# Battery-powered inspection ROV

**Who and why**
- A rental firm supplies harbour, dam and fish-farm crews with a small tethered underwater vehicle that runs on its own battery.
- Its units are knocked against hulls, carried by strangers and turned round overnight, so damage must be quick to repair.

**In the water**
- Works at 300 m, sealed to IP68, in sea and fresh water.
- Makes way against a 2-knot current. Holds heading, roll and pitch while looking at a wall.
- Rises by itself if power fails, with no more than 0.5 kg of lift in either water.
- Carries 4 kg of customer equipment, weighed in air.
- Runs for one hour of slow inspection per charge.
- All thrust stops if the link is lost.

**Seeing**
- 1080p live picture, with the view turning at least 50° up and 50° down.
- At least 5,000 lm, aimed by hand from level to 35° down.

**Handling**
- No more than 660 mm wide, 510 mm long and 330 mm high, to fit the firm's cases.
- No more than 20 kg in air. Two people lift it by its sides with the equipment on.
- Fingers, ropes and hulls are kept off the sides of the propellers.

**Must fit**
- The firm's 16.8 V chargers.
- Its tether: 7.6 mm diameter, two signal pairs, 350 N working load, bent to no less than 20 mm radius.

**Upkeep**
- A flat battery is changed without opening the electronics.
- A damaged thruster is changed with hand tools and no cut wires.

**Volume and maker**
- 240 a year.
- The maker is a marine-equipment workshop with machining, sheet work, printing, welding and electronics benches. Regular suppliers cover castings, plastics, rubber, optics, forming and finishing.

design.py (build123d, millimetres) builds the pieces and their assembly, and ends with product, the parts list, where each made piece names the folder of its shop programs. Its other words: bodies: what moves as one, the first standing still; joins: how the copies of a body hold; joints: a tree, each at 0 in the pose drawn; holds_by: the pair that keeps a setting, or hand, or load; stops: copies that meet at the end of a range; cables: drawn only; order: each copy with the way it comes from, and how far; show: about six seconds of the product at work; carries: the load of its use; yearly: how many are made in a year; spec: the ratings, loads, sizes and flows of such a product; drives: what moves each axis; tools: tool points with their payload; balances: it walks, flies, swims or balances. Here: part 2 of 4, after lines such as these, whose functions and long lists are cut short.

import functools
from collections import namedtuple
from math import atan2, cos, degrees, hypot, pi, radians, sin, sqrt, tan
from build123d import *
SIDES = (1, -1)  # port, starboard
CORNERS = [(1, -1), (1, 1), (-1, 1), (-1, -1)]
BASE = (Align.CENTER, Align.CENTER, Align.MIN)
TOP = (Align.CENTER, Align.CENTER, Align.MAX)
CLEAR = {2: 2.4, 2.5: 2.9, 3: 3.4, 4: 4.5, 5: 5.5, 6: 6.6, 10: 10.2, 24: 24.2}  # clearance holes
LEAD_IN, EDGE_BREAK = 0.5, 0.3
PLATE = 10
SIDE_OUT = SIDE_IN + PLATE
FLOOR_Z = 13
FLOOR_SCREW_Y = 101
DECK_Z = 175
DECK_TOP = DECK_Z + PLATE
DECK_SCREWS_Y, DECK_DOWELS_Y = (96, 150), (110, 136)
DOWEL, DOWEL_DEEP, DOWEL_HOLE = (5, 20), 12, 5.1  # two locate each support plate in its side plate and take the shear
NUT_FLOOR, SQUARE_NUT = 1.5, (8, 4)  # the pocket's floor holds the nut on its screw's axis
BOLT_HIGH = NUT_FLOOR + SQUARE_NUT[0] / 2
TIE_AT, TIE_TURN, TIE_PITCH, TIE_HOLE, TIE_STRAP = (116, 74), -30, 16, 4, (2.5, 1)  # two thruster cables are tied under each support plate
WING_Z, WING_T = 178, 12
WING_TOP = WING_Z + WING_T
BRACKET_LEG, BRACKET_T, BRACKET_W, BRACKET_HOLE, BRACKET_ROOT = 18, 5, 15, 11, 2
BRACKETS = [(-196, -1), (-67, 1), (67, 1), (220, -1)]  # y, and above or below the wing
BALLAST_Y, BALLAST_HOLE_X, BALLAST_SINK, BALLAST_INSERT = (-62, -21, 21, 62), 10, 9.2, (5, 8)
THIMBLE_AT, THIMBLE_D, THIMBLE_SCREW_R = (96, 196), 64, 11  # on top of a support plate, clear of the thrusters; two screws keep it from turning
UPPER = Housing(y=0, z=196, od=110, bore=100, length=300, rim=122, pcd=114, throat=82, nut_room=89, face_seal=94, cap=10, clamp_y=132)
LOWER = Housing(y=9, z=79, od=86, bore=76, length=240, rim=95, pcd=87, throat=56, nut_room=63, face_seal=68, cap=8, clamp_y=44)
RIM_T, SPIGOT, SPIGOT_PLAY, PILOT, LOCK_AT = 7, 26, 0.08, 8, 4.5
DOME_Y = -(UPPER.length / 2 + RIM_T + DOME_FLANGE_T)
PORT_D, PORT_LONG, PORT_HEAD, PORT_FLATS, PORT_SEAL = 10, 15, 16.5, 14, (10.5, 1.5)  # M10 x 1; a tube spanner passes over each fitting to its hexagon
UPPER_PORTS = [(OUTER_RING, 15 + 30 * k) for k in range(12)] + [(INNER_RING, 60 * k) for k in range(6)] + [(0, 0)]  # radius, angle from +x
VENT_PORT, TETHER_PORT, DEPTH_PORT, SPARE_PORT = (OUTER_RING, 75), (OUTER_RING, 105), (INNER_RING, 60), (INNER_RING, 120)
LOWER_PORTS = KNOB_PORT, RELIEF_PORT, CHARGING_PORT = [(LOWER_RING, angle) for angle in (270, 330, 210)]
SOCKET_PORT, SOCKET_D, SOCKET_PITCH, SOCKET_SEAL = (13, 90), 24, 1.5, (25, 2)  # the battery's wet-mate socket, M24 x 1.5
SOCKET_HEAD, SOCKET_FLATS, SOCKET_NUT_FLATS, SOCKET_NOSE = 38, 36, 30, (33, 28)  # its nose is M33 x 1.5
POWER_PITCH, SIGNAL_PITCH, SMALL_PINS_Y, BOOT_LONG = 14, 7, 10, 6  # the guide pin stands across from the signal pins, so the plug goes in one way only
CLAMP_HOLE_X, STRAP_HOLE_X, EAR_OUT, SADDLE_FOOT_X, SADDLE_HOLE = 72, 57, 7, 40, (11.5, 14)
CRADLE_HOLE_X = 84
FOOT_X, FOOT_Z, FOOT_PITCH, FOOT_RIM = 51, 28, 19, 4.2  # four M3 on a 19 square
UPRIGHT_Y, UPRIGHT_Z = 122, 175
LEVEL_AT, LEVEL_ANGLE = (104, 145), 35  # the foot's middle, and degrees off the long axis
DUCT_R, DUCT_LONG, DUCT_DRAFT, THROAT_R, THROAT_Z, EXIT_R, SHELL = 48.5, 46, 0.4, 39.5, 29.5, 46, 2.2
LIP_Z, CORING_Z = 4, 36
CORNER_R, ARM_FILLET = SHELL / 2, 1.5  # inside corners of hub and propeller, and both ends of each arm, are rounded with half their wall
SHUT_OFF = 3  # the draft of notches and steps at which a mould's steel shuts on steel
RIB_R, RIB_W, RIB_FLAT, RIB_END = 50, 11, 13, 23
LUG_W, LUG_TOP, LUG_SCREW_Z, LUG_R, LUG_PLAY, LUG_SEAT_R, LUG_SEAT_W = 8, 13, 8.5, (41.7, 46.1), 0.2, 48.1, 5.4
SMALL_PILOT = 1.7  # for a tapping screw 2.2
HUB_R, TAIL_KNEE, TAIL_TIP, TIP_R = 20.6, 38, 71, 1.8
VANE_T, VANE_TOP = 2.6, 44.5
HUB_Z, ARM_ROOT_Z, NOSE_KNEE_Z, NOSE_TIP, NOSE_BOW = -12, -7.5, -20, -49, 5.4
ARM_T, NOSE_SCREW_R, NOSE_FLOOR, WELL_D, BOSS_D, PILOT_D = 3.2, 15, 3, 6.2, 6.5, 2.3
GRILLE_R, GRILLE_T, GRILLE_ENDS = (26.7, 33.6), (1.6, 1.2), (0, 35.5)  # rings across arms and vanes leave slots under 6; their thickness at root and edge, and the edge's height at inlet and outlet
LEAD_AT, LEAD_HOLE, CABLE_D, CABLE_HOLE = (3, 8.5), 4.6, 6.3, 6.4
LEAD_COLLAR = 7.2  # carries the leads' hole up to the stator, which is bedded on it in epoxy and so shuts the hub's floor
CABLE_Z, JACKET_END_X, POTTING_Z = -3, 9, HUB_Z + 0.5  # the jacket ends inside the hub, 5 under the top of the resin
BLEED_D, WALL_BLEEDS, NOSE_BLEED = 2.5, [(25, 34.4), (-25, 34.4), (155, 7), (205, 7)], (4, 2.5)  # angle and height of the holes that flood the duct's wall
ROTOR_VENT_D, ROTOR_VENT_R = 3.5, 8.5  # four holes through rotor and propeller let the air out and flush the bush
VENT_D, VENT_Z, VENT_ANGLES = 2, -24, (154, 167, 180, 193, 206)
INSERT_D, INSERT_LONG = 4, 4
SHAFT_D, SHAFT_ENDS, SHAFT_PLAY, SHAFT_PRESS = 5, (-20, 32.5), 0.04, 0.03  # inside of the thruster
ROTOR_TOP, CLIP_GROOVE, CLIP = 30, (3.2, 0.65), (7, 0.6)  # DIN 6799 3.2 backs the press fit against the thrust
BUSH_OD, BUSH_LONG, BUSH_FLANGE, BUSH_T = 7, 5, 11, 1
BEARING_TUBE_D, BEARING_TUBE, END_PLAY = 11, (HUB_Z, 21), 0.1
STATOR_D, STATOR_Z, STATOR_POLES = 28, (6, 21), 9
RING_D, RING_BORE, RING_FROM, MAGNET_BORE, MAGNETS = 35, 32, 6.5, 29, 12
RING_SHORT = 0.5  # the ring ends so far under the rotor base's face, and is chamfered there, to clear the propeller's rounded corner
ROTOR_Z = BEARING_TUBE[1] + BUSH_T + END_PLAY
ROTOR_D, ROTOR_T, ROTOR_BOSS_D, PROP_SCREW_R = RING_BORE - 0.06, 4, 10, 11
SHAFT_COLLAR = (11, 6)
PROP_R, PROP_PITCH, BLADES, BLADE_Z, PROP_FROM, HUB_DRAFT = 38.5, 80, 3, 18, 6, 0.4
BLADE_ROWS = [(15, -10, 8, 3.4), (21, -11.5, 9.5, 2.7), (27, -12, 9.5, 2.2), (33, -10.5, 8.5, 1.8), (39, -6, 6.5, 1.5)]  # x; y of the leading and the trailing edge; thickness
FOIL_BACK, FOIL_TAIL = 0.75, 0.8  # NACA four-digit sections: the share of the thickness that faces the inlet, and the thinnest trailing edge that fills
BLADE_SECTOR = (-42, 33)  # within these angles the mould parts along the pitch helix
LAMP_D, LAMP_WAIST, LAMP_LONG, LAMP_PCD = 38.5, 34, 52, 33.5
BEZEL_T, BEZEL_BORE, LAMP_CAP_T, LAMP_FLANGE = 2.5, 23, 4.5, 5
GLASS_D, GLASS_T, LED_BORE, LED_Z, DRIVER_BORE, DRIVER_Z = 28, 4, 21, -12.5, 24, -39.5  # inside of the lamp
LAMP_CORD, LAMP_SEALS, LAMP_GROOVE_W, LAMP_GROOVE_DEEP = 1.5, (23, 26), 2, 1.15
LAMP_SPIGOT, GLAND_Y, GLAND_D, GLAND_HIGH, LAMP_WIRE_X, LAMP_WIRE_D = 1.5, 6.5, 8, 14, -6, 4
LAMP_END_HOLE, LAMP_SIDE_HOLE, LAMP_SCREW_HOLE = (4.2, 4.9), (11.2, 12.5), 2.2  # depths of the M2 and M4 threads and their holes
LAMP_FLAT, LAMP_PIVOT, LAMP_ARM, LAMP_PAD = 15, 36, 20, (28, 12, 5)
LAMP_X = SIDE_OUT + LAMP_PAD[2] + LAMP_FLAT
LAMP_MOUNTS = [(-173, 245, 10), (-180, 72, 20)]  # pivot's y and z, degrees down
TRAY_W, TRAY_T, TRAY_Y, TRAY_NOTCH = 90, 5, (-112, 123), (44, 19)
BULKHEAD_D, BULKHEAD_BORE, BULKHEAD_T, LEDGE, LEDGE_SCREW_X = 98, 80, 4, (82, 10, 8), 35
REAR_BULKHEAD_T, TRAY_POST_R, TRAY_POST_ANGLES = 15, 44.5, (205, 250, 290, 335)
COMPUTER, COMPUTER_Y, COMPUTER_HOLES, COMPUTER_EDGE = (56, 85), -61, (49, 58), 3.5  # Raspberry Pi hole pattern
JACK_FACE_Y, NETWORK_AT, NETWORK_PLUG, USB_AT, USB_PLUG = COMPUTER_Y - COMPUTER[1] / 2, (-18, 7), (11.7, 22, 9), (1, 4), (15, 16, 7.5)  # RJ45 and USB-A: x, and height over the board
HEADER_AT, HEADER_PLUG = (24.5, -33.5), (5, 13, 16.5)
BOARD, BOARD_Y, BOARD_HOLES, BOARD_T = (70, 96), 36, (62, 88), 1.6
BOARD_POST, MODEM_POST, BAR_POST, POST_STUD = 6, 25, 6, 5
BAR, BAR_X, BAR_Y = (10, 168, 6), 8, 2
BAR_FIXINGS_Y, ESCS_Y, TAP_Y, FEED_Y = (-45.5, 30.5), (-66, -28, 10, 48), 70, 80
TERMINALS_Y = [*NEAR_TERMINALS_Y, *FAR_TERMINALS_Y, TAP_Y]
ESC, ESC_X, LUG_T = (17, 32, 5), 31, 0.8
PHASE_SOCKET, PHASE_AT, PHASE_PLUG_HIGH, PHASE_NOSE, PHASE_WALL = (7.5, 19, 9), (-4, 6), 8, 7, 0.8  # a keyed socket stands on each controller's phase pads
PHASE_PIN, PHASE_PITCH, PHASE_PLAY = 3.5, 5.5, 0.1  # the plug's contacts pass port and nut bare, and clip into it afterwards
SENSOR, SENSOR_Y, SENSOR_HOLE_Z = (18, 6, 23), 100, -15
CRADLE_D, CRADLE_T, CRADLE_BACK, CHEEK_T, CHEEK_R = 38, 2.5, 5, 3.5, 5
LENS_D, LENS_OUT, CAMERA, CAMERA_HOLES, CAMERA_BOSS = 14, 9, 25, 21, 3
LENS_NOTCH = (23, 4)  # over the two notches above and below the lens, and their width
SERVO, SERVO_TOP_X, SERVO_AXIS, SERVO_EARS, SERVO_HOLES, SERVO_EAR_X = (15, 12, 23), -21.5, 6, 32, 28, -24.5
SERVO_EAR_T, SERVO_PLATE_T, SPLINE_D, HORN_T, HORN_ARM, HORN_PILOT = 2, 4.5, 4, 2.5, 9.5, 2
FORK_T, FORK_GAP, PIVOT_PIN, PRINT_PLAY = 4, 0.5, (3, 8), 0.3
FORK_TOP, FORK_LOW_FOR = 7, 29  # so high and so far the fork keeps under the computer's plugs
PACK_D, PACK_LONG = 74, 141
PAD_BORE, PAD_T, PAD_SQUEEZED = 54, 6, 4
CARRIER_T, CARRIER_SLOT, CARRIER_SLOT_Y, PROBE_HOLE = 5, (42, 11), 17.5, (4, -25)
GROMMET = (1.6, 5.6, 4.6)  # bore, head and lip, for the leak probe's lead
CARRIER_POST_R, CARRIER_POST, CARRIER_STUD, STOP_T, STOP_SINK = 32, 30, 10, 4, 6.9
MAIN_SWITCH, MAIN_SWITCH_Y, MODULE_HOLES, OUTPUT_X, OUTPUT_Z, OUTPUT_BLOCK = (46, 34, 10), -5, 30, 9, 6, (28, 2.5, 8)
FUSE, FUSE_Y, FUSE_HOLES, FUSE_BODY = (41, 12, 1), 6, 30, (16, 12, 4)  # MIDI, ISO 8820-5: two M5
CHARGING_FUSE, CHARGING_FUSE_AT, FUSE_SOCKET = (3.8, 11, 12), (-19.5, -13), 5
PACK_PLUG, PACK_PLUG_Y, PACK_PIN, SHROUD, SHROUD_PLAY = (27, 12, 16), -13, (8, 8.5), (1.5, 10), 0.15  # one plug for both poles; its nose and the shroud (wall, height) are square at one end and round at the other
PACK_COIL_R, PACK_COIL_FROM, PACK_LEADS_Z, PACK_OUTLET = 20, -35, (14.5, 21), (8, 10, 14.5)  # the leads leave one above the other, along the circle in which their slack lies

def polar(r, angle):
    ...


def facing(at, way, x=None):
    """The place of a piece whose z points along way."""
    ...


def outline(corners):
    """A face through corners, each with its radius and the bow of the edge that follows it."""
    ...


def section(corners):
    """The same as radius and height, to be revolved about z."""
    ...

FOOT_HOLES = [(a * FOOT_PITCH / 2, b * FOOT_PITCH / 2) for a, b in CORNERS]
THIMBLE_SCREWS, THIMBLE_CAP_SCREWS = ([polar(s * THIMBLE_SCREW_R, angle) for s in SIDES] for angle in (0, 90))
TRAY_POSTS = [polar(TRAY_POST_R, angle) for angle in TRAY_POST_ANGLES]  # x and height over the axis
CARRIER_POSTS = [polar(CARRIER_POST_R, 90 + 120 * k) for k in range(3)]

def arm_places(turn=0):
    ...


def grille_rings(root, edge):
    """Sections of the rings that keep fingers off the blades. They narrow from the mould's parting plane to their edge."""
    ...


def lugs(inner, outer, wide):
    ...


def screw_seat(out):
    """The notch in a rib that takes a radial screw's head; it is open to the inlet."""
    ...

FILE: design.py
def make_duct(as_moulded=False):
    """Double-walled nozzle with its foot, and the tail cone on four vanes."""
    mouth, slot = THROAT_R + 0.3, DUCT_R - SHELL - 0.1
    foot = Plane.YZ.offset(FOOT_X).shift_origin((FOOT_X, 0, FOOT_Z))
    with BuildPart() as duct:
        with BuildSketch(foot):
            RectangleRounded(FOOT_PITCH + 2 * FOOT_RIM, FOOT_PITCH + 2 * FOOT_RIM, FOOT_RIM)
        extrude(amount=-5.5, taper=-2)
        with BuildSketch(foot):  # cored to a rim and four bosses
            Rectangle(FOOT_PITCH + 2 * FOOT_RIM - 3.6, FOOT_PITCH + 2 * FOOT_RIM - 3.6)
            with Locations(*FOOT_HOLES):
                Circle(FOOT_RIM - 0.4, mode=Mode.SUBTRACT)
        extrude(amount=-6, taper=2, mode=Mode.SUBTRACT)
        revolve(section([(mouth, LIP_Z), (DUCT_R, LIP_Z), (DUCT_R - DUCT_DRAFT, DUCT_LONG, 0.9), (EXIT_R, DUCT_LONG, 0.9, -0.6), (THROAT_R, THROAT_Z)]))
        revolve(section([(0, THROAT_Z), (HUB_R, THROAT_Z), (HUB_R - 0.1, TAIL_KNEE, 0, -4), (TIP_R, TAIL_TIP), (0, TAIL_TIP)]))
        vane = outline([(-VANE_T / 2, THROAT_Z), (VANE_T / 2, THROAT_Z), (VANE_T / 3, VANE_TOP, 0.7), (-VANE_T / 3, VANE_TOP, 0.7)])
        for place in arm_places(45):
            extrude(place * Plane.YZ.offset(HUB_R - SHELL - 1).location * vane, slot + 1 - (HUB_R - SHELL - 1))
        for ring in grille_rings(THROAT_Z, GRILLE_ENDS[1]):
            revolve(ring)
        for place in arm_places():  # a rib under each radial screw
            loft([place * Plane.XY.offset(z).location * outline([(slot - 1, -w / 2), (x, -w / 2), (x, w / 2), (slot - 1, w / 2)])
                  for z, x, w in ((LIP_Z, RIB_R, RIB_W), (RIB_FLAT, RIB_R - 0.1, RIB_W - 0.2), (RIB_END, DUCT_R - 0.8, RIB_W - 0.5))], ruled=True)
        # coring of the wall, which takes the arms' lugs, and of the cone
        revolve(section([(mouth + SHELL, LIP_Z), (slot, LIP_Z), (slot - DUCT_DRAFT, CORING_Z), (slot - 2.2, CORING_Z), (mouth + SHELL + 0.3, THROAT_Z - 1)]), mode=Mode.SUBTRACT)
        revolve(section([(0, THROAT_Z), (HUB_R - SHELL, THROAT_Z), (HUB_R - SHELL - 0.1, TAIL_KNEE, 0, -3.6), (TIP_R, TAIL_TIP - 3), (0, TAIL_TIP - 3)]), mode=Mode.SUBTRACT)
        with BuildSketch(Plane.XY.offset(LIP_Z)):  # the inner wall is relieved for each lug
            add(lugs(LUG_R[0] - LUG_PLAY, LUG_R[1] - 1, LUG_W + 2 * LUG_PLAY))
        extrude(amount=LUG_TOP + LUG_PLAY - LIP_Z, taper=0.6, mode=Mode.SUBTRACT)
        for place in arm_places():
            add(place * screw_seat(RIB_R - LUG_SEAT_R), mode=Mode.SUBTRACT)
        with Locations(*[foot.location * Pos(*hole) for hole in FOOT_HOLES]):
            Cylinder(INSERT_D / 2, INSERT_LONG + 0.4, align=TOP, mode=Mode.SUBTRACT)
        if not as_moulded:
            with Locations(*LUG_SCREWS):
                Cylinder(CLEAR[2] / 2, LUG_SEAT_R - THROAT_R + 1, align=TOP, mode=Mode.SUBTRACT)
            for place, d, deep in DUCT_BLEEDS:
                with Locations(place):
                    Cylinder(d / 2, deep, align=TOP, mode=Mode.SUBTRACT)
    return duct.part


LUG_SCREWS = [place * facing((LUG_SEAT_R, 0, LUG_SCREW_Z), (1, 0, 0)) for place in arm_places()]
NOSE_SCREWS = [(0, s * NOSE_SCREW_R) for s in SIDES]
PROP_SCREWS = [(s * PROP_SCREW_R, 0) for s in SIDES]
ROTOR_VENTS = [polar(ROTOR_VENT_R, 45 + 90 * k) for k in range(4)]
DUCT_BLEEDS = [(facing((*polar(DUCT_R, a), z), (*polar(1, a), 0)), BLEED_D, SHELL + 1) for a, z in WALL_BLEEDS] + [(Pos(0, 0, TAIL_TIP), VENT_D, 2 * SHELL)]
CABLE_WAY = facing((JACKET_END_X, LEAD_AT[1], CABLE_Z), (1, 0, 0))


def make_stator_base(as_moulded=False):
    """Hub with the bearing tube and the leads' collar, four arms, and the duct's inlet lip with a lug on each arm."""
    mouth, tube_r, web = THROAT_R + 0.3, BEARING_TUBE_D / 2, LIP_Z - SHELL
    with BuildPart() as base:
        revolve(section([(mouth, LIP_Z), (mouth + 0.2, 0, 3.4), (DUCT_R - 0.2, 0, 3.4), (DUCT_R, LIP_Z)]))
        revolve(section([(0, LIP_Z), (0, HUB_Z), (HUB_R, HUB_Z), (HUB_R + 0.25, LIP_Z)]))
        hub_and_lip = base.part
        arms = [loft([place * Plane.YZ.offset(x).location * outline([(-ARM_T / 2, LIP_Z), (-ARM_T / 3, z, 0.8), (ARM_T / 3, z, 0.8), (ARM_T / 2, LIP_Z)])
                      for x, z in ((HUB_R - 1, ARM_ROOT_Z), (mouth + 3.5, 0.6))]) for place in arm_places()]
        fillet(new_edges(hub_and_lip, *arms, combined=base.part).filter_by(lambda e: e.center().Z < LIP_Z - 0.1), ARM_FILLET)
        for ring in grille_rings(LIP_Z, GRILLE_ENDS[0]):
            revolve(ring)
        with BuildSketch(Plane.XY.offset(LIP_Z)):
            add(lugs(*LUG_R, LUG_W))
        extrude(amount=LUG_TOP - LIP_Z, taper=0.7)
        revolve(section([(tube_r + 0.25, web, CORNER_R), (tube_r + 0.1, HUB_Z), (HUB_R - SHELL, HUB_Z), (HUB_R - SHELL - 0.15, web, CORNER_R)]), mode=Mode.SUBTRACT)
        revolve(section([(0, LIP_Z), (tube_r + 1.45, LIP_Z), (tube_r + 1.4, STATOR_Z[0]), (tube_r, STATOR_Z[0]), (tube_r - 0.15, BEARING_TUBE[1]), (0, BEARING_TUBE[1])]))
        with Locations(*[(x, y, HUB_Z) for x, y in NOSE_SCREWS]):
            Cone(BOSS_D / 2 + 0.4, BOSS_D / 2 + 0.55, web - HUB_Z, align=BASE)
            Cone(PILOT_D / 2 + 0.07, PILOT_D / 2 - 0.07, LIP_Z - HUB_Z, align=BASE, mode=Mode.SUBTRACT)
        with Locations((*LEAD_AT, LIP_Z)):
            Cone(LEAD_COLLAR / 2 + 0.1, LEAD_COLLAR / 2, STATOR_Z[0] - LIP_Z, align=BASE)
            Hole(LEAD_HOLE / 2)
        if as_moulded:  # cored small, then reamed in line
            revolve(section([(0, BEARING_TUBE[0]), (BUSH_OD / 2 - 0.3, BEARING_TUBE[0]), (BUSH_OD / 2 - 0.45, LIP_Z), (BUSH_OD / 2 - 0.3, BEARING_TUBE[1]), (0, BEARING_TUBE[1])]), mode=Mode.SUBTRACT)
        else:
            Hole(BUSH_OD / 2)
            with Locations(*LUG_SCREWS):
                Cylinder(SMALL_PILOT / 2, LUG_SEAT_R - THROAT_R + 1, align=TOP, mode=Mode.SUBTRACT)
            with Locations(CABLE_WAY):
                Cylinder(CABLE_HOLE / 2, HUB_R - JACKET_END_X, align=BASE, mode=Mode.SUBTRACT)
    return base.part


def make_stator_potting():
    """The resin that is poured into the hub, mouth up, round the end of the cable's jacket and its cores, and down the collar onto the stator's own potting."""
    with BuildPart() as resin:
        revolve(section([(BEARING_TUBE_D / 2, POTTING_Z), (HUB_R - 1, POTTING_Z), (HUB_R - 1, LIP_Z - 1), (BEARING_TUBE_D / 2, LIP_Z - 1)]))
        with Locations((*LEAD_AT, 0)):
            Cylinder(LEAD_HOLE / 2, STATOR_Z[0], align=BASE)
        add(make_stator_base(as_moulded=True), mode=Mode.SUBTRACT)
        with Locations(*NOSE_SCREWS):
            Hole(PILOT_D)
        with Locations(CABLE_WAY):
            Cylinder(CABLE_D / 2, HUB_R, align=BASE, mode=Mode.SUBTRACT)
    return resin.part


def nose_section(wall):
    """The nose's outline, so far under its skin."""
    return section([(0, HUB_Z), (0, NOSE_TIP + wall, 0, 0.4 * wall / SHELL - NOSE_BOW), (HUB_R - wall - 0.2, NOSE_KNEE_Z), (HUB_R - wall, HUB_Z)])


def nose_notch():
    """It lets the last air out of the nose cone."""
    r, low = NOSE_BLEED[0] / 2, HUB_Z - NOSE_BLEED[1]
    return Plane.YZ.offset(HUB_R - 2 * SHELL) * outline([(-r - 0.1, HUB_Z), (-r, low, 1), (r, low, 1), (r + 0.1, HUB_Z)])


VENTS = [facing((*polar(HUB_R, a), VENT_Z), (*polar(1, a), 0)) for a in VENT_ANGLES]


def make_nose_cone(as_moulded=False):
    floor = HUB_Z - NOSE_FLOOR
    with BuildPart() as room:
        revolve(nose_section(SHELL))
        with Locations(*[(x, y, HUB_Z) for x, y in NOSE_SCREWS]):
            Cone(WELL_D / 2 + 2.6, WELL_D / 2 + 1.5, HUB_Z - NOSE_TIP, align=TOP, mode=Mode.SUBTRACT)
    with BuildPart() as nose:
        revolve(nose_section(0))
        add(room.part, mode=Mode.SUBTRACT)
        with Locations(*[(x, y, floor) for x, y in NOSE_SCREWS]):  # wells for the two screws
            Cone(WELL_D / 2 + 0.4, WELL_D / 2, floor - NOSE_TIP, align=TOP, mode=Mode.SUBTRACT)
            Cylinder(CLEAR[3] / 2, NOSE_FLOOR, align=BASE, mode=Mode.SUBTRACT)
        extrude(nose_notch(), 3 * SHELL, mode=Mode.SUBTRACT)
        if not as_moulded:
            with Locations(*VENTS):
                Cylinder(VENT_D / 2, 2 * SHELL, align=TOP, mode=Mode.SUBTRACT)
    return nose.part


def helicoid(face, high):
    """A face screwed along z at the propeller's pitch, through its place at the blades' middle."""
    turn = 360 * high / PROP_PITCH
    return Solid.extrude_linear_with_rotation(Pos(0, 0, BLADE_Z - high / 2) * Rot(0, 0, -turn / 2) * face, (0, 0, 0), (0, 0, high), turn)


def under_blade():
    """What lies between the hub's rim and a blade's pitch helix."""
    sector = outline([(0, 0), *[polar(PROP_R + 10, angle) for angle in (BLADE_SECTOR[0], 0, BLADE_SECTOR[1])]])
    with BuildPart() as body:
        extrude(Pos(0, 0, PROP_FROM) * sector, ROTOR_Z + ROTOR_T - PROP_FROM, taper=SHUT_OFF)
        add(helicoid(outline([(2, 0), (PROP_R + 12, 0), (PROP_R + 12, PROP_R + 12), (-6, PROP_R + 12), (2, 6)]).face(), 2 * (BLADE_Z - PROP_FROM + 1)), mode=Mode.INTERSECT)
    return body.part


def foil(x, leading, trailing, thick):
    """A blade's section across x, laid on the pitch helix: a round nose, thickest at a third of the chord, and a thin tail."""
    def skin(share, side):
        y = leading + share * (trailing - leading)
        full = 10 * (0.2969 * sqrt(share) - 0.126 * share - 0.3516 * share**2 + 0.2843 * share**3 - 0.1036 * share**4)
        lean = hypot(1, PROP_PITCH / (2 * pi * x))
        off = (thick - FOIL_TAIL / 3) * full * (FOIL_BACK if side < 0 else 1 - FOIL_BACK) + FOIL_TAIL / 2 * share
        return y, BLADE_Z + PROP_PITCH * atan2(y, x) / (2 * pi) + side * off * lean
    face, back = (Edge.make_spline([Vector(x, *skin((k / 6) ** 2, side)) for k in range(7)], parameters=list(range(7))) for side in SIDES)
    return Face(Wire([face, Edge.make_line(face @ 1, back @ 1), back]))


def blade():
    with BuildPart(mode=Mode.PRIVATE) as body:
        loft([foil(*row) for row in BLADE_ROWS])
        Cylinder(PROP_R, ROTOR_TOP, align=BASE, mode=Mode.INTERSECT)
    return body.part


@functools.cache
def make_right_propeller():
    top = ROTOR_Z + ROTOR_T
    with BuildPart() as relief:  # the hub's draft runs the other way under a blade
        add(under_blade())
        revolve(section([(0, PROP_FROM - 1), (HUB_R - 2 * HUB_DRAFT, PROP_FROM - 1), (HUB_R - HUB_DRAFT, top + 1), (0, top + 1)]), mode=Mode.SUBTRACT)
    one_blade = blade()
    with BuildPart() as propeller:
        revolve(section([(0, PROP_FROM), (HUB_R, PROP_FROM), (HUB_R - HUB_DRAFT, top + SHELL, 1), (0, top + SHELL)]))
        with PolarLocations(0, BLADES):
            add(relief.part, mode=Mode.SUBTRACT)
            add(one_blade)
        revolve(section([(0, PROP_FROM), (RING_D / 2 + 0.3, PROP_FROM), (RING_D / 2 + 0.08, top, CORNER_R), (0, top)]), mode=Mode.SUBTRACT)
        Hole(ROTOR_BOSS_D / 2 + 0.05)
        with Locations(*PROP_SCREWS):
            Hole(CLEAR[3] / 2)
        with Locations(*ROTOR_VENTS):
            Hole(ROTOR_VENT_D / 2)
    return propeller.part


def make_left_propeller():
    with BuildPart() as propeller:
        add(mirror(make_right_propeller(), Plane.XZ, mode=Mode.PRIVATE))
    return propeller.part


def make_rotor_base():
    r, boss, high = ROTOR_D / 2, ROTOR_BOSS_D / 2, ROTOR_TOP - ROTOR_Z
    with BuildPart() as base:
        revolve(section([(SHAFT_D / 2, 0), (r - EDGE_BREAK, 0), (r, EDGE_BREAK), (r, ROTOR_T), (boss, ROTOR_T), (boss, high - LEAD_IN), (boss - LEAD_IN, high), (SHAFT_D / 2, high)]))
        with Locations(*PROP_SCREWS):
            Hole(3 / 2)
        with Locations(*ROTOR_VENTS):
            Hole(ROTOR_VENT_D / 2)
    return base.part


def shaft_profile():
    running, seat, (low, high) = (SHAFT_D - SHAFT_PLAY) / 2, (SHAFT_D + SHAFT_PRESS) / 2, SHAFT_ENDS
    return [(seat - 0.3, high), (seat, high - 0.8), (seat, ROTOR_Z), (running, ROTOR_Z - END_PLAY), (running, low + LEAD_IN), (running - LEAD_IN, low)]


def make_rotor_shaft():
    with BuildPart() as shaft:
        revolve(section([(0, SHAFT_ENDS[1]), *shaft_profile(), (0, SHAFT_ENDS[0])]))
        with BuildSketch(Plane.XY.offset(ROTOR_TOP)):
            Circle(SHAFT_D)
            Circle(CLIP_GROOVE[0] / 2, mode=Mode.SUBTRACT)
        extrude(amount=CLIP_GROOVE[1], mode=Mode.SUBTRACT)
    return shaft.part


def make_shaft_clip():
    with BuildPart() as clip:
        with BuildSketch():
            Circle(CLIP[0] / 2)
            Circle(CLIP_GROOVE[0] / 2, mode=Mode.SUBTRACT)
            Rectangle(CLIP[0], 0.84 * CLIP_GROOVE[0], align=(Align.MIN, Align.CENTER), mode=Mode.SUBTRACT)
        extrude(amount=CLIP[1])
    return clip.part


def make_stator():
    low, high = STATOR_Z
    with BuildPart() as stator:
        with BuildSketch(Plane.XY.offset(low + 2)):  # pole shoes
            Circle(STATOR_D / 2)
            Circle(STATOR_D / 2 - 1.5, mode=Mode.SUBTRACT)
            with PolarLocations(STATOR_D / 2, STATOR_POLES, 180 / STATOR_POLES):
                Rectangle(4, 1.5, mode=Mode.SUBTRACT)
        extrude(amount=high - low - 4)
        with Locations((0, 0, low)):  # windings in their potting
            Cylinder(STATOR_D / 2 - 1.2, high - low, align=BASE)
        Hole(BEARING_TUBE_D / 2 + 0.03)
    return stator.part


def make_magnet_ring():
    top = ROTOR_Z + ROTOR_T - RING_SHORT
    with BuildPart() as ring:
        with BuildSketch(Plane.XY.offset(STATOR_Z[0] + 1.5)):
            Circle(RING_BORE / 2)
            Circle(MAGNET_BORE / 2, mode=Mode.SUBTRACT)
            with PolarLocations(RING_BORE / 2 - 1, MAGNETS):
                Rectangle(4, 1.2, mode=Mode.SUBTRACT)
        extrude(amount=STATOR_Z[1] - STATOR_Z[0] - 3)
        revolve(section([(RING_BORE / 2, RING_FROM), (RING_D / 2, RING_FROM), (RING_D / 2, top - LEAD_IN), (RING_D / 2 - LEAD_IN, top), (RING_BORE / 2, top)]))
    return ring.part


def make_bush():
    with BuildPart() as bush:
        revolve(section([(SHAFT_D / 2, BUSH_T - BUSH_LONG), (BUSH_OD / 2 - 0.3, BUSH_T - BUSH_LONG), (BUSH_OD / 2, BUSH_T - BUSH_LONG + LEAD_IN), (BUSH_OD / 2, 0), (BUSH_FLANGE / 2, 0), (BUSH_FLANGE / 2, BUSH_T), (SHAFT_D / 2, BUSH_T)]))
    return bush.part


def make_shaft_collar():
    d, high = SHAFT_COLLAR
    with BuildPart() as collar:
        Cylinder(d / 2, high, align=BASE)
        Hole(SHAFT_D / 2)
        with Locations(facing((0, 0, high / 2), (-1, 0, 0))):
            Cylinder(3 / 2, d, align=BASE, mode=Mode.SUBTRACT)
    return collar.part


# ---------------------------------------------------------------- lamp

LAMP_SCREWS = [polar(LAMP_PCD / 2, 45 + 90 * k) for k in range(4)]
LAMP_FRONT, LAMP_BACK = -BEZEL_T, LAMP_CAP_T - LAMP_LONG
GLASS_Z = LAMP_FRONT - LAMP_GROOVE_DEEP - GLASS_T
LAMP_STUDS_Z = (-LAMP_PIVOT, LAMP_ARM - LAMP_PIVOT)
GLASS_SEAT, LAMP_FLAT_LONG, LAMP_PILOT, BEZEL_FLARE = GLASS_D + 0.4, LAMP_PAD[0] + 0.4, DRIVER_BORE - 0.1, 1.2


def lamp_outside():
    r, waist, slope = LAMP_D / 2, LAMP_WAIST / 2, (LAMP_D - LAMP_WAIST) / 2
    return [(r, LAMP_FRONT), (r, LAMP_FRONT - LAMP_FLANGE), (waist, LAMP_FRONT - LAMP_FLANGE - slope), (waist, LAMP_BACK + LAMP_FLANGE + slope), (r, LAMP_BACK + LAMP_FLANGE), (r, LAMP_BACK)]


def make_lamp_body():
    seat = GLASS_SEAT / 2
    with BuildPart() as body:
        revolve(section([(0, LED_Z), (LED_BORE / 2, LED_Z), (LED_BORE / 2, GLASS_Z), (seat, GLASS_Z), (seat, LAMP_FRONT), *lamp_outside(), (DRIVER_BORE / 2, LAMP_BACK), (DRIVER_BORE / 2, DRIVER_Z), (0, DRIVER_Z)]))
        for z, bore, way in ((GLASS_Z, LAMP_SEALS[0], -1), (LAMP_BACK, LAMP_SEALS[1], 1)):
            with BuildSketch(Plane.XY.offset(z)):
                Circle((bore + LAMP_CORD + LAMP_GROOVE_W) / 2)
                Circle((bore + LAMP_CORD - LAMP_GROOVE_W) / 2, mode=Mode.SUBTRACT)
            extrude(amount=way * LAMP_GROOVE_DEEP, mode=Mode.SUBTRACT)
        with Locations((LAMP_WIRE_X, 0)):
            Hole(LAMP_WIRE_D / 2)
        with Locations(*[facing((x, y, z), (0, 0, way)) for x, y in LAMP_SCREWS for z, way in ((LAMP_FRONT, 1), (LAMP_BACK, -1))]):
            Cylinder(2 / 2, LAMP_END_HOLE[0], align=TOP, mode=Mode.SUBTRACT)
            Cylinder(1.6 / 2, LAMP_END_HOLE[1], align=TOP, mode=Mode.SUBTRACT)
        with Locations((LAMP_FLAT, 0, sum(LAMP_STUDS_Z) / 2)):  # flat for the pad
            Box(LAMP_D, LAMP_D, LAMP_FLAT_LONG, align=(Align.MIN, Align.CENTER, Align.CENTER), mode=Mode.SUBTRACT)
        with Locations(*[facing((LAMP_FLAT, 0, z), (1, 0, 0)) for z in LAMP_STUDS_Z]):
            Cylinder(4 / 2, LAMP_SIDE_HOLE[0], align=TOP, mode=Mode.SUBTRACT)
            Cylinder(3.3 / 2, LAMP_SIDE_HOLE[1], align=TOP, mode=Mode.SUBTRACT)
    return body.part


def make_lamp_bezel():
    r, bore = LAMP_D / 2, BEZEL_BORE / 2
    with BuildPart() as bezel:
        revolve(section([(bore, LAMP_FRONT), (r, LAMP_FRONT), (r, -EDGE_BREAK), (r - EDGE_BREAK, 0), (bore + BEZEL_FLARE, 0), (bore, -BEZEL_FLARE)]))
        with Locations(*LAMP_SCREWS):
            Hole(LAMP_SCREW_HOLE / 2)
    return bezel.part


def make_lamp_cap():
    """z = 0 is its outer face."""
    r, pilot, high = LAMP_D / 2, LAMP_PILOT / 2, LAMP_CAP_T + LAMP_SPIGOT
    with BuildPart() as lid:
        revolve(section([(0, 0), (r - EDGE_BREAK, 0), (r, EDGE_BREAK), (r, LAMP_CAP_T), (pilot, LAMP_CAP_T), (pilot, high - EDGE_BREAK), (pilot - EDGE_BREAK, high), (0, high)]))
        with Locations(*LAMP_SCREWS):
            Hole(LAMP_SCREW_HOLE / 2)
        with Locations((0, GLAND_Y)):
            Hole(GLAND_D / 2)
    return lid.part


def make_lamp_pad():
    with BuildPart() as pad:
        with BuildSketch():
            RectangleRounded(*LAMP_PAD[:2], 3)
            with GridLocations(LAMP_ARM, 0, 2, 1):
                Circle(CLEAR[4] / 2, mode=Mode.SUBTRACT)
        extrude(amount=LAMP_PAD[2])
    return pad.part


def disc(d, high, bore=0):
    with BuildPart() as body:
        Cylinder(d / 2, high, align=BASE)
        if bore:
            Hole(bore / 2)
    return body.part


def make_led():
    with BuildPart() as led:
        Cylinder(LED_BORE / 2 - LEAD_IN, BOARD_T, align=BASE)
        with Locations((0, 0, BOARD_T)):
            Box(5, 5, 0.6, align=BASE)
            Sphere(2.4, arc_size1=0, align=BASE)
        with Locations((LAMP_WIRE_X, 0)):
            Hole(LAMP_WIRE_D / 2 - LEAD_IN)
    return led.part


def make_reflector():
    r, high = LED_BORE / 2 - 0.1, GLASS_Z - LED_Z - BOARD_T
    with BuildPart() as cone:
        revolve(section([(4, 0), (4.6, 0), (r, high - 0.8), (r, high), (r - 0.5, high)]))
    return cone.part


def make_lamp_driver():
    with BuildPart() as driver:
        Cylinder(DRIVER_BORE / 2 - 1, 1.2, align=TOP)
        with Locations((1, -5, -1.2)):
            Box(7, 7, 3, align=TOP)
        with Locations((2.5, 2.5, -1.2)):  # socket of the cable's plug
            Box(5, 5, 3, align=TOP)
        with Locations((LAMP_WIRE_X, 0)):
            Hole(LAMP_WIRE_D / 2)
    return driver.part


# ---------------------------------------------------------------- electronics and camera

COMPUTER_POSTS = [(s * COMPUTER_HOLES[0] / 2, COMPUTER_Y + COMPUTER[1] / 2 - COMPUTER_EDGE - k * COMPUTER_HOLES[1]) for s in SIDES for k in range(2)]
BOARD_POSTS = [(a * BOARD_HOLES[0] / 2, BOARD_Y + b * BOARD_HOLES[1] / 2) for a, b in CORNERS]
LEDGE_SCREWS = [(s * LEDGE_SCREW_X, TRAY_Y[0] + LEDGE[1] / 2) for s in SIDES]
REAR_BULKHEAD_Y = UPPER.length / 2 - SPIGOT - REAR_BULKHEAD_T / 2
REAR_LEDGE_SCREWS = [(s * LEDGE_SCREW_X, REAR_BULKHEAD_Y) for s in SIDES]
BAR_SCREWS = [(s * BAR_X, y) for s in SIDES for y in BAR_FIXINGS_Y]
DECK_LEVEL = TRAY_T / 2 + BOARD_POST  # underside of the computer and the control board
SERVO_MID = SERVO[2] / 2 - SERVO_AXIS
SERVO_SCREWS_Z = [SERVO_MID + s * SERVO_HOLES / 2 for s in SIDES]
CAMERA_SCREWS = [(a * CAMERA_HOLES / 2, b * CAMERA_HOLES / 2) for a, b in CORNERS]
CAMERA_BACK = CRADLE_BACK + CRADLE_T + CAMERA_BOSS
HORN_X = HORN_T - CRADLE_D / 2  # where the servo's horn meets the cradle


def tray_plan():
    """The notch in its rear end lets the cap's leads pass above and below."""
    (front, rear), x, notch = TRAY_Y, TRAY_W / 2, TRAY_NOTCH[0] / 2
    return outline([(x, front, 3), (x, rear, 3), (notch, rear, 3), (notch, rear - TRAY_NOTCH[1], 3), (-notch, rear - TRAY_NOTCH[1], 3), (-notch, rear, 3), (-x, rear, 3), (-x, front, 3)])


def make_tray():
    with BuildPart() as tray:
        extrude(tray_plan(), TRAY_T / 2, both=True)
        with Locations(*LEDGE_SCREWS, *REAR_LEDGE_SCREWS):
            Hole(CLEAR[3] / 2)
        with Locations(*BAR_SCREWS):
            Hole(3 / 2)
        with Locations(*COMPUTER_POSTS, *BOARD_POSTS):
            Hole(2.5 / 2)
    return tray.part


def rear_bulkhead_plan():
    """Half a ring, with a ledge for the tray at each end; y is the height over the tube's axis."""
    with BuildSketch() as plan:
        Circle(BULKHEAD_D / 2)
        Circle(UPPER.throat / 2, mode=Mode.SUBTRACT)
        with Locations(*[(s * (TRAY_NOTCH[0] + TRAY_W) / 4, -TRAY_T / 2) for s in SIDES]):
            Rectangle((TRAY_W - TRAY_NOTCH[0]) / 2, LEDGE[2], align=(Align.CENTER, Align.MAX))
        split(bisect_by=Plane.XZ.offset(TRAY_T / 2), keep=Keep.TOP)
        fillet([v for v in plan.vertices() if abs(v.X) < BULKHEAD_D / 2 - 1], 2)
    return plan.sketch


def make_rear_bulkhead():
    with BuildPart() as rear:
        extrude(rear_bulkhead_plan(), REAR_BULKHEAD_T / 2, both=True)
        with Locations(*TRAY_POSTS):
            Hole(CLEAR[3] / 2)
        with Locations(*[facing((x, -TRAY_T / 2, 0), (0, 1, 0)) for x, _ in REAR_LEDGE_SCREWS]):
            Cylinder(3 / 2, LEDGE[2], align=TOP, mode=Mode.SUBTRACT)
    return rear.part


def make_front_bulkhead():
    """A ring with a ledge for the tray, which lies aft of the face y = 0. It carries the fork of the camera: the servo's plate to starboard, the pivot's arm to port."""
    axis, root = DOME_Y - TRAY_Y[0], -BULKHEAD_T
    low, high, tip = SERVO_MID - SERVO_EARS / 2 - 2.5, SERVO_MID + SERVO_EARS / 2 + 2.5, axis - SERVO[1] / 2 - 3.5
    arm_x = CRADLE_D / 2 + FORK_GAP
    with BuildPart() as front:
        with BuildSketch(Plane.XZ):
            Circle(BULKHEAD_D / 2)
            Circle(BULKHEAD_BORE / 2, mode=Mode.SUBTRACT)
            with Locations((0, -TRAY_T / 2)):
                Rectangle(TRAY_W, LEDGE[2], align=(Align.CENTER, Align.MAX))
            with Locations((SERVO_EAR_X + FORK_T / 2, FORK_TOP), (arm_x + FORK_T / 2, FORK_TOP)):
                Rectangle(2 * FORK_T, BULKHEAD_BORE / 2 - 2 + FORK_TOP, align=(Align.CENTER, Align.MAX))
        extrude(amount=BULKHEAD_T)
        with Locations((0, LEDGE[1] / 2, -TRAY_T / 2)):
            Box(*LEDGE, align=TOP)
            with GridLocations(2 * LEDGE_SCREW_X, 0, 2, 1):
                Cylinder(PILOT_D / 2, LEDGE[2], align=TOP, mode=Mode.SUBTRACT)
        with BuildSketch(Plane.YZ.offset(SERVO_EAR_X)):
            add(outline([(root, low), (root, FORK_TOP), (-FORK_LOW_FOR, FORK_TOP, 4), (2 * axis - tip, high, 3), (tip, high, 3), (tip, low, 3)]))
            with Locations((axis, SERVO_MID)):
                Rectangle(SERVO[1] + 0.4, SERVO[2] + 0.4, mode=Mode.SUBTRACT)
            with Locations(*[(axis, z) for z in SERVO_SCREWS_Z]):
                Circle(SMALL_PILOT / 2, mode=Mode.SUBTRACT)
        extrude(amount=SERVO_PLATE_T)
        with BuildSketch(Plane.YZ.offset(arm_x)):
            add(outline([(root, low), (root, FORK_TOP), (axis - CHEEK_R, CHEEK_R, 4), (axis - CHEEK_R, -CHEEK_R, 4)]))
            with Locations((axis, 0)):
                Circle((PIVOT_PIN[0] + PRINT_PLAY) / 2, mode=Mode.SUBTRACT)
        extrude(amount=FORK_T)
    return front.part


def make_camera_cradle():
    with BuildPart() as cradle:
        with BuildSketch(Plane.XZ.offset(-CRADLE_BACK)):
            Circle(CRADLE_D / 2)
            Circle(LENS_D / 2 + 0.2, mode=Mode.SUBTRACT)
            SlotOverall(*LENS_NOTCH, rotation=90, mode=Mode.SUBTRACT)
        extrude(amount=-CRADLE_T)
        with BuildSketch(Plane.XZ.offset(-CRADLE_BACK)):
            with Locations(*CAMERA_SCREWS):
                Circle(2.5)
        extrude(amount=CRADLE_BACK - CAMERA_BACK)
        for x, top, holes in ((HORN_X, HORN_ARM + 3.5, [(0, SPLINE_D + PRINT_PLAY), (HORN_ARM, CLEAR[2])]), (CRADLE_D / 2 - CHEEK_T, CHEEK_R, [(0, PIVOT_PIN[0] + PRINT_PLAY)])):
            with BuildSketch(Plane.YZ.offset(x)):  # the cheek on the servo's horn, and that on the pin
                add(outline([(CRADLE_BACK + CRADLE_T, -CHEEK_R), (CRADLE_BACK + CRADLE_T, top), (-CHEEK_R, top, CHEEK_R - 0.5), (-CHEEK_R, -CHEEK_R, CHEEK_R - 0.5)]))
                for z, d in holes:
                    with Locations((0, z)):
                        Circle(d / 2, mode=Mode.SUBTRACT)
            extrude(amount=CHEEK_T)
        with Locations(*[facing((x, CAMERA_BACK, z), (0, 1, 0)) for x, z in CAMERA_SCREWS]):
            Cylinder(SMALL_PILOT / 2, CAMERA_BACK - CRADLE_BACK, align=TOP, mode=Mode.SUBTRACT)
    return cradle.part


def make_camera():
    with BuildPart() as camera:
        with BuildSketch(Plane.XZ.offset(-CAMERA_BACK)):
            RectangleRounded(CAMERA, CAMERA, 2)
            with Locations(*CAMERA_SCREWS):
                Circle(CLEAR[2] / 2, mode=Mode.SUBTRACT)
        extrude(amount=-BOARD_T)
        with Locations(facing((0, CAMERA_BACK, 0), (0, -1, 0), (1, 0, 0))):
            Box(LENS_D + 1, LENS_D + 1, CAMERA_BOSS - 0.4, align=BASE)
            Cylinder(LENS_D / 2, CAMERA_BACK + LENS_OUT, align=BASE)
        with Locations(facing((0, -LENS_OUT, 0), (0, -1, 0))):
            Cone(LENS_D / 4, LENS_D / 2 - 1, 1, align=TOP, mode=Mode.SUBTRACT)
        with Locations((0, CAMERA_BACK + BOARD_T + 2, 0)):  # socket of its lead
            Box(8, 4, 4)
    return camera.part


def make_servo_case():
    with BuildPart() as case:
        with Locations((SERVO_TOP_X - SERVO[0] / 2, 0, SERVO_MID)):
            Box(*SERVO)
        with BuildSketch(Plane.YZ.offset(SERVO_EAR_X)):
            with Locations((0, SERVO_MID)):
                RectangleRounded(SERVO[1], SERVO_EARS + 1, 1)
            with Locations(*[(0, z) for z in SERVO_SCREWS_Z]):
                Circle(CLEAR[2] / 2, mode=Mode.SUBTRACT)
        extrude(amount=-SERVO_EAR_T)
        with Locations(facing((SERVO_TOP_X, 0, 0), (1, 0, 0))):
            Cylinder(SERVO_AXIS - 1, 2, align=BASE)
            Cylinder(SPLINE_D / 2 + 0.05, 4, mode=Mode.SUBTRACT)
    return case.part

def make_servo_output():
    """The servo's spline with its one-armed horn."""
    with BuildPart() as output:
        with BuildSketch(Plane.YZ.offset(HORN_X)):
            Circle(3.5)
            with Locations((0, HORN_ARM / 2)):
                SlotCenterToCenter(HORN_ARM, 5, rotation=90)
            with Locations((0, HORN_ARM)):
                Circle(2 / 2, mode=Mode.SUBTRACT)
        extrude(amount=-HORN_T)
        with Locations(facing((SERVO_TOP_X - 2, 0, 0), (1, 0, 0))):
            Cylinder(SPLINE_D / 2, HORN_X + HORN_PILOT - SERVO_TOP_X + 2, align=BASE)
    return output.part


def make_power_bar():
    with BuildPart() as bar:
        with Locations((0, BAR_Y)):
            Box(*BAR, align=TOP)
        with Locations(*[(0, y) for y in TERMINALS_Y]):
            Hole(3 / 2)
        with Locations(*[(0, y) for y in BAR_FIXINGS_Y]):
            Hole(CLEAR[3] / 2)
        with Locations((0, FEED_Y)):
            Hole(4 / 2)
    return bar.part


def lug(d):
    """Ring terminal under a screw of that size; its barrel points along +x."""
    with BuildPart() as terminal:
        with BuildSketch():
            SlotCenterPoint((d, 0), (0, 0), 2 * d + 0.5)
            Circle(d / 2 + 0.15, mode=Mode.SUBTRACT)
        extrude(amount=LUG_T)
        with Locations(facing((1.6 * d, 0, 0.7 * d + 0.1), (1, 0, 0))):
            Cylinder(0.7 * d, 1.8 * d, align=BASE)
    return terminal.part


def make_speed_controller():
    with BuildPart() as esc:
        Box(*ESC, align=TOP)
        fillet(esc.edges().group_by(Axis.Z)[0].filter_by(Axis.Y), 1.5)
    return esc.part


def phase_plan(under=0):
    """So far inside the socket's outline. Square at one end and round at the other, it goes together one way only."""
    x, y = PHASE_SOCKET[0] / 2 - under, PHASE_SOCKET[1] / 2 - under
    return outline([(-x, -y, 0.3), (x, -y, 0.3), (x, y - x, 0, -x), (-x, y - x)])


def make_phase_socket():
    """z = 0 lies on the controller."""
    floor = PHASE_SOCKET[2] - PHASE_NOSE
    with BuildPart() as socket:
        extrude(phase_plan(), PHASE_SOCKET[2])
        extrude(Pos(0, 0, floor) * phase_plan(PHASE_WALL), PHASE_NOSE, mode=Mode.SUBTRACT)
        with GridLocations(0, PHASE_PITCH, 1, 3):
            Cylinder(PHASE_PIN / 2, PHASE_SOCKET[2] - 1, align=BASE)
    return socket.part


def make_phase_plug():
    """z = 0 lies on the socket's mouth."""
    with BuildPart() as body:
        extrude(phase_plan(), PHASE_PLUG_HIGH)
        extrude(phase_plan(PHASE_WALL + PHASE_PLAY), LEAD_IN - PHASE_NOSE)
        with GridLocations(0, PHASE_PITCH, 1, 3):
            Cylinder(PHASE_PIN / 2, PHASE_NOSE, align=TOP, mode=Mode.SUBTRACT)
    return body.part


def make_current_sensor():
    with BuildPart() as sensor:
        Box(*SENSOR, align=TOP)
        with Locations(facing((0, 0, SENSOR_HOLE_Z), (0, 1, 0))):
            Hole(5)
    return sensor.part


def make_control_board():
    with BuildPart() as board:
        with BuildSketch():
            RectangleRounded(*BOARD, 3)
            with GridLocations(*BOARD_HOLES, 2, 2):
                Circle(2.7 / 2, mode=Mode.SUBTRACT)
        extrude(amount=BOARD_T)
    return board.part


def module_board(long, y, blocks):
    """A bought board on the computer's four holes, with its chips and sockets as (x, y, size)."""
    with BuildPart() as module:
        with BuildSketch():
            with Locations((0, y)):
                RectangleRounded(COMPUTER[0], long, 3)
            with Locations(*COMPUTER_POSTS):
                Circle(2.7 / 2, mode=Mode.SUBTRACT)
        extrude(amount=BOARD_T)
        for x, along, size in blocks:
            with Locations((x, y + along, BOARD_T)):
                Box(*size, align=BASE)
    return module.part


def make_computer():
    """Drawn with the plugs of its three leads in their sockets."""
    with BuildPart() as computer:
        add(module_board(COMPUTER[1], COMPUTER_Y, [(NETWORK_AT[0], -33.5, (16, 18, 13.5)), (USB_AT[0], -33.5, (14, 18, 15)), (19, -33.5, (14, 18, 15)), (-3, 12, (15, 15, 7)), (HEADER_AT[0], 10, (5, 48, 8.5))]))
        for (x, z), size in ((NETWORK_AT, NETWORK_PLUG), (USB_AT, USB_PLUG)):
            with Locations((x, JACK_FACE_Y, BOARD_T + z)):
                Box(*size, align=(Align.CENTER, Align.MAX, Align.CENTER))
        with Locations((*HEADER_AT, BOARD_T)):
            Box(*HEADER_PLUG, align=BASE)
    return computer.part


def make_tether_modem():
    long = COMPUTER_HOLES[1] + 2 * COMPUTER_EDGE
    return module_board(long, COMPUTER_Y + (COMPUTER[1] - long) / 2, [(0, 0, (26, 34, 5)), (0, 27, (22, 8, 8)), (0, -26, (16, 10, 8))])


def block(size, align=Align.CENTER):
    with BuildPart() as body:
        Box(*size, align=align)
    return body.part


def make_leak_probe():
    return block((12, 3, 6))


# ---------------------------------------------------------------- battery

MODULE_SCREWS = [(s * MODULE_HOLES / 2, MAIN_SWITCH_Y - 3) for s in SIDES]
FUSE_SCREWS = [(s * FUSE_HOLES / 2, FUSE_Y) for s in SIDES]
MODULE_SIDE = MAIN_SWITCH_Y + MAIN_SWITCH[1] / 2
OUTPUTS = [facing((s * OUTPUT_X, MODULE_SIDE + OUTPUT_BLOCK[1], OUTPUT_Z), (0, 1, 0), (0, 0, -1)) for s in SIDES]  # plus, minus
PACK_PINS = [(s * POWER_PITCH / 2, PACK_PLUG_Y) for s in SIDES]
MODULE_THREAD = 7


def carrier_plan():
    with BuildSketch() as plan:
        Circle(PACK_D / 2)
        with Locations((0, CARRIER_SLOT_Y)):
            RectangleRounded(*CARRIER_SLOT, 3, mode=Mode.SUBTRACT)
    return plan.sketch


def make_switch_carrier():
    """z = 0 lies on the flange, y is the height over the tube's axis."""
    with BuildPart() as carrier:
        extrude(carrier_plan(), CARRIER_T)
        with Locations(*CARRIER_POSTS, *MODULE_SCREWS):
            Hole(CLEAR[3] / 2)
        with Locations((0, PROBE_HOLE[1])):
            Hole(PROBE_HOLE[0] / 2)
    return carrier.part


def make_probe_grommet():
    """z = 0 lies on the flange's side of the carrier."""
    r, (bore, head, lip) = PROBE_HOLE[0] / 2, GROMMET
    with BuildPart() as grommet:
        revolve(section([(bore / 2, -1), (r, -1), (lip / 2, 0), (r, 0), (r, CARRIER_T), (head / 2, CARRIER_T), (head / 2, CARRIER_T + 1), (bore / 2, CARRIER_T + 1)]))
    return grommet.part


def make_pack_stop():
    """The ring that the pack's rear pad bears on."""
    with BuildPart() as ring:
        Cylinder(PACK_D / 2, STOP_T, align=BASE)
        Hole(PAD_BORE / 2)
        with Locations(*[(x, y, STOP_T) for x, y in CARRIER_POSTS]):
            CounterSinkHole(CLEAR[3] / 2, STOP_SINK / 2, STOP_T, 90)
    return ring.part


def pack_plug_plan(grown=0):
    """Turned round, its square end lands on the shroud's wall before a pin is reached."""
    x, y = PACK_PLUG[0] / 2 + grown, PACK_PLUG[1] / 2 + grown
    return Pos(0, PACK_PLUG_Y) * outline([(x, -y, 0.5), (x, y, 0.5), (y - x, y, 0, -y), (y - x, -y)])


def make_main_switch():
    """A module on an aluminium base: the shrouded pins for the pack's plug and seats for both fuses on its face, the output terminals on its upper side."""
    high = MAIN_SWITCH[2]
    with BuildPart() as unit:
        with Locations((0, MAIN_SWITCH_Y)):
            Box(*MAIN_SWITCH, align=BASE)
        with Locations((0, MODULE_SIDE, OUTPUT_Z)):
            Box(*OUTPUT_BLOCK, align=(Align.CENTER, Align.MIN, Align.CENTER))
        with BuildSketch(Plane.XY.offset(high)):
            add(pack_plug_plan(SHROUD_PLAY + SHROUD[0]))
            add(pack_plug_plan(SHROUD_PLAY), mode=Mode.SUBTRACT)
        extrude(amount=SHROUD[1])
        with Locations(*[(x, y, high) for x, y in PACK_PINS]):
            Cylinder(PACK_PIN[0] / 2, PACK_PIN[1], align=BASE)
        with Locations(*MODULE_SCREWS):
            Cylinder(3 / 2, MODULE_THREAD, align=BASE, mode=Mode.SUBTRACT)
        with Locations(*OUTPUTS):
            Cylinder(4 / 2, MODULE_THREAD - 1, align=TOP, mode=Mode.SUBTRACT)
        with Locations(*[(x, y, high) for x, y in FUSE_SCREWS]):
            Cylinder(5 / 2, MODULE_THREAD, align=TOP, mode=Mode.SUBTRACT)
        with Locations((*CHARGING_FUSE_AT, high)):
            Box(*CHARGING_FUSE[:2], FUSE_SOCKET, align=TOP, mode=Mode.SUBTRACT)
    return unit.part


def make_main_fuse():
    with BuildPart() as fuse:
        with BuildSketch():
            RectangleRounded(*FUSE[:2], 2)
            with GridLocations(FUSE_HOLES, 0, 2, 1):
                Circle(CLEAR[5] / 2, mode=Mode.SUBTRACT)
        extrude(amount=FUSE[2])
        Box(*FUSE_BODY, align=BASE)
    return fuse.part


def make_pack_plug():
    """The live side, with two sunk contacts; z = 0 lies on the switch."""
    wide, long, high = PACK_OUTLET
    head = Plane.XY.offset(SHROUD[1] + LEAD_IN)
    with BuildPart() as body:
        extrude(pack_plug_plan(), PACK_PLUG[2])
        extrude(head * pack_plug_plan(SHROUD_PLAY + SHROUD[0]), PACK_PLUG[2] - head.origin.Z)
        with BuildSketch(head):  # outlet of the leads
            with PolarLocations(PACK_COIL_R, 1, PACK_COIL_FROM):
                RectangleRounded(wide, long, 0.8, align=(Align.CENTER, Align.MAX))
        extrude(amount=high)
        with Locations(*PACK_PINS):
            Cylinder(PACK_PIN[0] / 2, PACK_PIN[1] + LEAD_IN, align=BASE, mode=Mode.SUBTRACT)
    return body.part


def make_battery():
    with BuildPart() as pack:
        Cylinder(PACK_D / 2, PACK_LONG, align=BASE)
        fillet(pack.edges().filter_by(GeomType.CIRCLE), 2)
    return pack.part


# ---------------------------------------------------------------- standard parts

CAP_HEAD = {2: (3.8, 1.5), 2.5: (4.5, 2), 3: (5.5, 2.5), 4: (7, 3)}  # ISO 4762: head, key
BUTTON_HEAD = {3: (5.7, 2), 4: (7.6, 2.5), 5: (9.5, 3), 6: (10.5, 4)}  # ISO 7380
NUTS = {4: (7, 3.2, 5), PORT_D: (PORT_FLATS, 4, 4), SOCKET_D: (SOCKET_NUT_FLATS, 5, 5)}  # across flats, hexagon's height, whole height
WASHERS = {3: (7, 0.5, 3.2), 4: (9, 0.8, 4.3)}  # ISO 7089: outside, thickness, bore
LARGE_WASHERS = {4: (12, 1, 4.3), 5: (15, 1, 5.3), 6: (18, 1.6, 6.4)}  # ISO 7093
WAVE_WASHERS = {3: (7, 0.5, 3.2), 4: (9, 0.5, 4.3), 5: (10, 0.5, 5.3)}  # DIN 137, pressed flat


def screw(d, long, head, key, top):
    with BuildPart() as body:
        revolve(section([(0, -long), (0.38 * d, -long), (d / 2, 0.12 * d - long), *head, (0, top)]))
        with BuildSketch(Plane.XY.offset(top)):
            RegularPolygon(key / 2, 6, major_radius=False)
        extrude(amount=-0.45 * d, mode=Mode.SUBTRACT)
    return body.part


@functools.cache
def cap_screw(d, long):
    head, key = CAP_HEAD[d]
    return screw(d, long, [(d / 2, 0), (head / 2, 0), (head / 2, 0.9 * d), (head / 2 - 0.1 * d, d)], key, d)


@functools.cache
def button_screw(d, long):
    head, key = BUTTON_HEAD[d]
    return screw(d, long, [(d / 2, 0), (head / 2, 0), (head / 2, 0.08 * d), (0.45 * head, 0.22 * d), (0.65 * key, 0.55 * d)], key, 0.55 * d)


def sunk_screw(d, long):
    return screw(d, long, [(d / 2, -0.62 * d), (1.12 * d, 0)], BUTTON_HEAD[d][1], 0)


def set_screw(d, long):
    return screw(d, long, [(d / 2, 0)], d / 2, 0)


@functools.cache
def tapping_screw(d, long):
    with BuildPart() as body:
        revolve(section([(0, -long), (0.1 * d, -long), (d / 2, 0.8 * d - long), (d / 2, 0), (0.95 * d, 0), (0.95 * d, 0.48 * d), (0.62 * d, 0.83 * d), (0, 0.83 * d)]))
        with Locations(*[Location((0, 0, 0.83 * d), (0, 0, a)) for a in (0, 90)]):
            Box(d, 0.2 * d, 0.9 * d, mode=Mode.SUBTRACT)
    return body.part


@functools.cache
def nut(d):
    flats, hexagon, high = NUTS[d]
    with BuildPart() as body:
        with BuildSketch():
            RegularPolygon(flats / 2, 6, major_radius=False)
        extrude(amount=hexagon)
        Cylinder(0.47 * flats, high, align=BASE)
        Hole(d / 2)
    return body.part


def make_frame_nut():
    flats, high = SQUARE_NUT
    with BuildPart() as body:
        Box(flats, flats, high, align=BASE)
        Hole(5 / 2)
    return body.part


def make_dowel():
    with BuildPart() as pin:
        Cylinder(DOWEL[0] / 2, DOWEL[1], align=BASE)
        chamfer(pin.edges().filter_by(GeomType.CIRCLE), LEAD_IN)
    return pin.part


def standoff(d, flats, long, stud):
    with BuildPart() as body:
        with BuildSketch():
            RegularPolygon(flats / 2, 6, major_radius=False)
        extrude(amount=long)
        Cylinder(d / 2, stud, align=TOP)
        with Locations((0, 0, long)):
            Cylinder(d / 2, min(long - 1, 7), align=TOP, mode=Mode.SUBTRACT)
    return body.part


def insert(d, outside, long):
    with BuildPart() as body:
        Cylinder(outside / 2, long, align=TOP)
        Hole(d / 2)
    return body.part


def o_ring(bore, cord):
    with BuildPart() as ring:
        Torus((bore + cord) / 2, cord / 2)
    return ring.part


# ---------------------------------------------------------------- where everything sits

UP, DOWN, AFT, FORE = Vector(0, 0, 1), Vector(0, 0, -1), Vector(0, 1, 0), Vector(0, -1, 0)
PORT = Vector(1, 0, 0)
FLIP = Rot(180, 0, 0)


def along(z):
    return Pos(0, 0, z)


def level_thruster(a, b):
    y, x = polar(1, LEVEL_ANGLE)
    way = Vector(-a * x, b * y, 0)
    return facing(Vector(a * LEVEL_AT[0], b * LEVEL_AT[1], DECK_Z - FOOT_X) - way * FOOT_Z, way, UP)


def lamp(s, y, z, down):
    beam = Vector(0, *polar(-1, down))
    return facing(Vector(s * LAMP_X, y, z) + beam * LAMP_PIVOT, beam, -s * PORT)


def ends(h):
    """The front and the rear end of a tube, looking outward."""
    return [facing((0, h.y + s * h.length / 2, h.z), (0, s, 0), PORT) for s in (-1, 1)]


def within(h):
    """The inner end of the rear flange, looking into the tube; y is up."""
    return ends(h)[1] * along(-SPIGOT) * FLIP


def port(h, r, angle, s=1):
    """A place on the rear cap's outer face, or its mirror image to starboard."""
    x, z = polar(r, angle)
    return ends(h)[1] * Pos(s * x, -z, RIM_T + h.cap)


def halves(h):
    """Lower and upper half of the front clamp, then of the rear one."""
    return [facing((0, s * h.clamp_y, h.z), (0, way, 0), PORT) for s in (-1, 1) for way in (1, -1)]


def tie_place(at, turn, a, b):
    x, y = polar(1, turn)
    return facing((a * at[0], b * at[1], DECK_Z), UP, (a * x, b * y, 0))


THRUSTERS = [level_thruster(a, b) for a, b in CORNERS] + [facing((a * (SIDE_OUT + FOOT_X), b * UPRIGHT_Y, UPRIGHT_Z), UP, -a * PORT) for a, b in CORNERS]
FOOT_PLACES = [facing((FOOT_X, y, FOOT_Z + z), PORT) for y, z in FOOT_HOLES]
LAMPS = [lamp(s, *mount) for s in SIDES for mount in LAMP_MOUNTS]
LAMP_SEATS = [place * facing((LAMP_FLAT + LAMP_PAD[2] + PLATE, 0, z), PORT) for place in LAMPS for z in LAMP_STUDS_Z]
LAMP_GLAND = Pos(0, GLAND_Y, -LAMP_LONG) * FLIP
HOUSING_ENDS = ends(UPPER) + ends(LOWER)
PORTS = [(UPPER, at) for at in UPPER_PORTS] + [(LOWER, at) for at in LOWER_PORTS]
ALL_PORTS = [port(h, *at) for h, at in PORTS]
FITTINGS = {VENT_PORT: "Vent plug", TETHER_PORT: "Tether socket", DEPTH_PORT: "Depth sensor", SPARE_PORT: "Blank plug", KNOB_PORT: "Start knob", RELIEF_PORT: "Relief valve", CHARGING_PORT: "Charging socket"}
PORT_USE = [FITTINGS.get(at, "Penetrator") for _, at in PORTS]
SOCKET = port(LOWER, *SOCKET_PORT)
DECKS = [along(DECK_Z) * Rot(0, 0, turn) for turn in (0, 180)]
FRAME_BOLTS = [(a, b * FLOOR_SCREW_Y, FLOOR_Z + BOLT_HIGH) for a, b in CORNERS] + [(a, b * y, DECK_Z + BOLT_HIGH) for a, b in CORNERS for y in DECK_SCREWS_Y]
THIMBLE = Pos(-THIMBLE_AT[0], THIMBLE_AT[1], DECK_TOP)
THIMBLE_SEATS = [THIMBLE * Pos(x, y, -PLATE) * FLIP for x, y in THIMBLE_SCREWS]
CRADLE_SEATS = [Pos(a * CRADLE_HOLE_X, b * UPPER.clamp_y, DECK_Z) * FLIP for a, b in CORNERS]
SADDLE_SEATS = [Pos(a * SADDLE_FOOT_X, b * LOWER.clamp_y, FLOOR_Z) * FLIP for a, b in CORNERS]
WING_BRACKETS = [facing((s * SIDE_OUT, y, WING_TOP if up > 0 else WING_Z), (0, -s * up, 0), s * PORT) for s in SIDES for y, up in BRACKETS]
WING_BOLTS = [(s * (SIDE_OUT + BRACKET_HOLE), y, up) for s in SIDES for y, up in BRACKETS]
BALLAST_BOLTS = [Pos(s * BALLAST_HOLE_X, y) for y in BALLAST_Y for s in SIDES]
TIES = [tie_place(TIE_AT, TIE_TURN, a, b) for a, b in CORNERS]
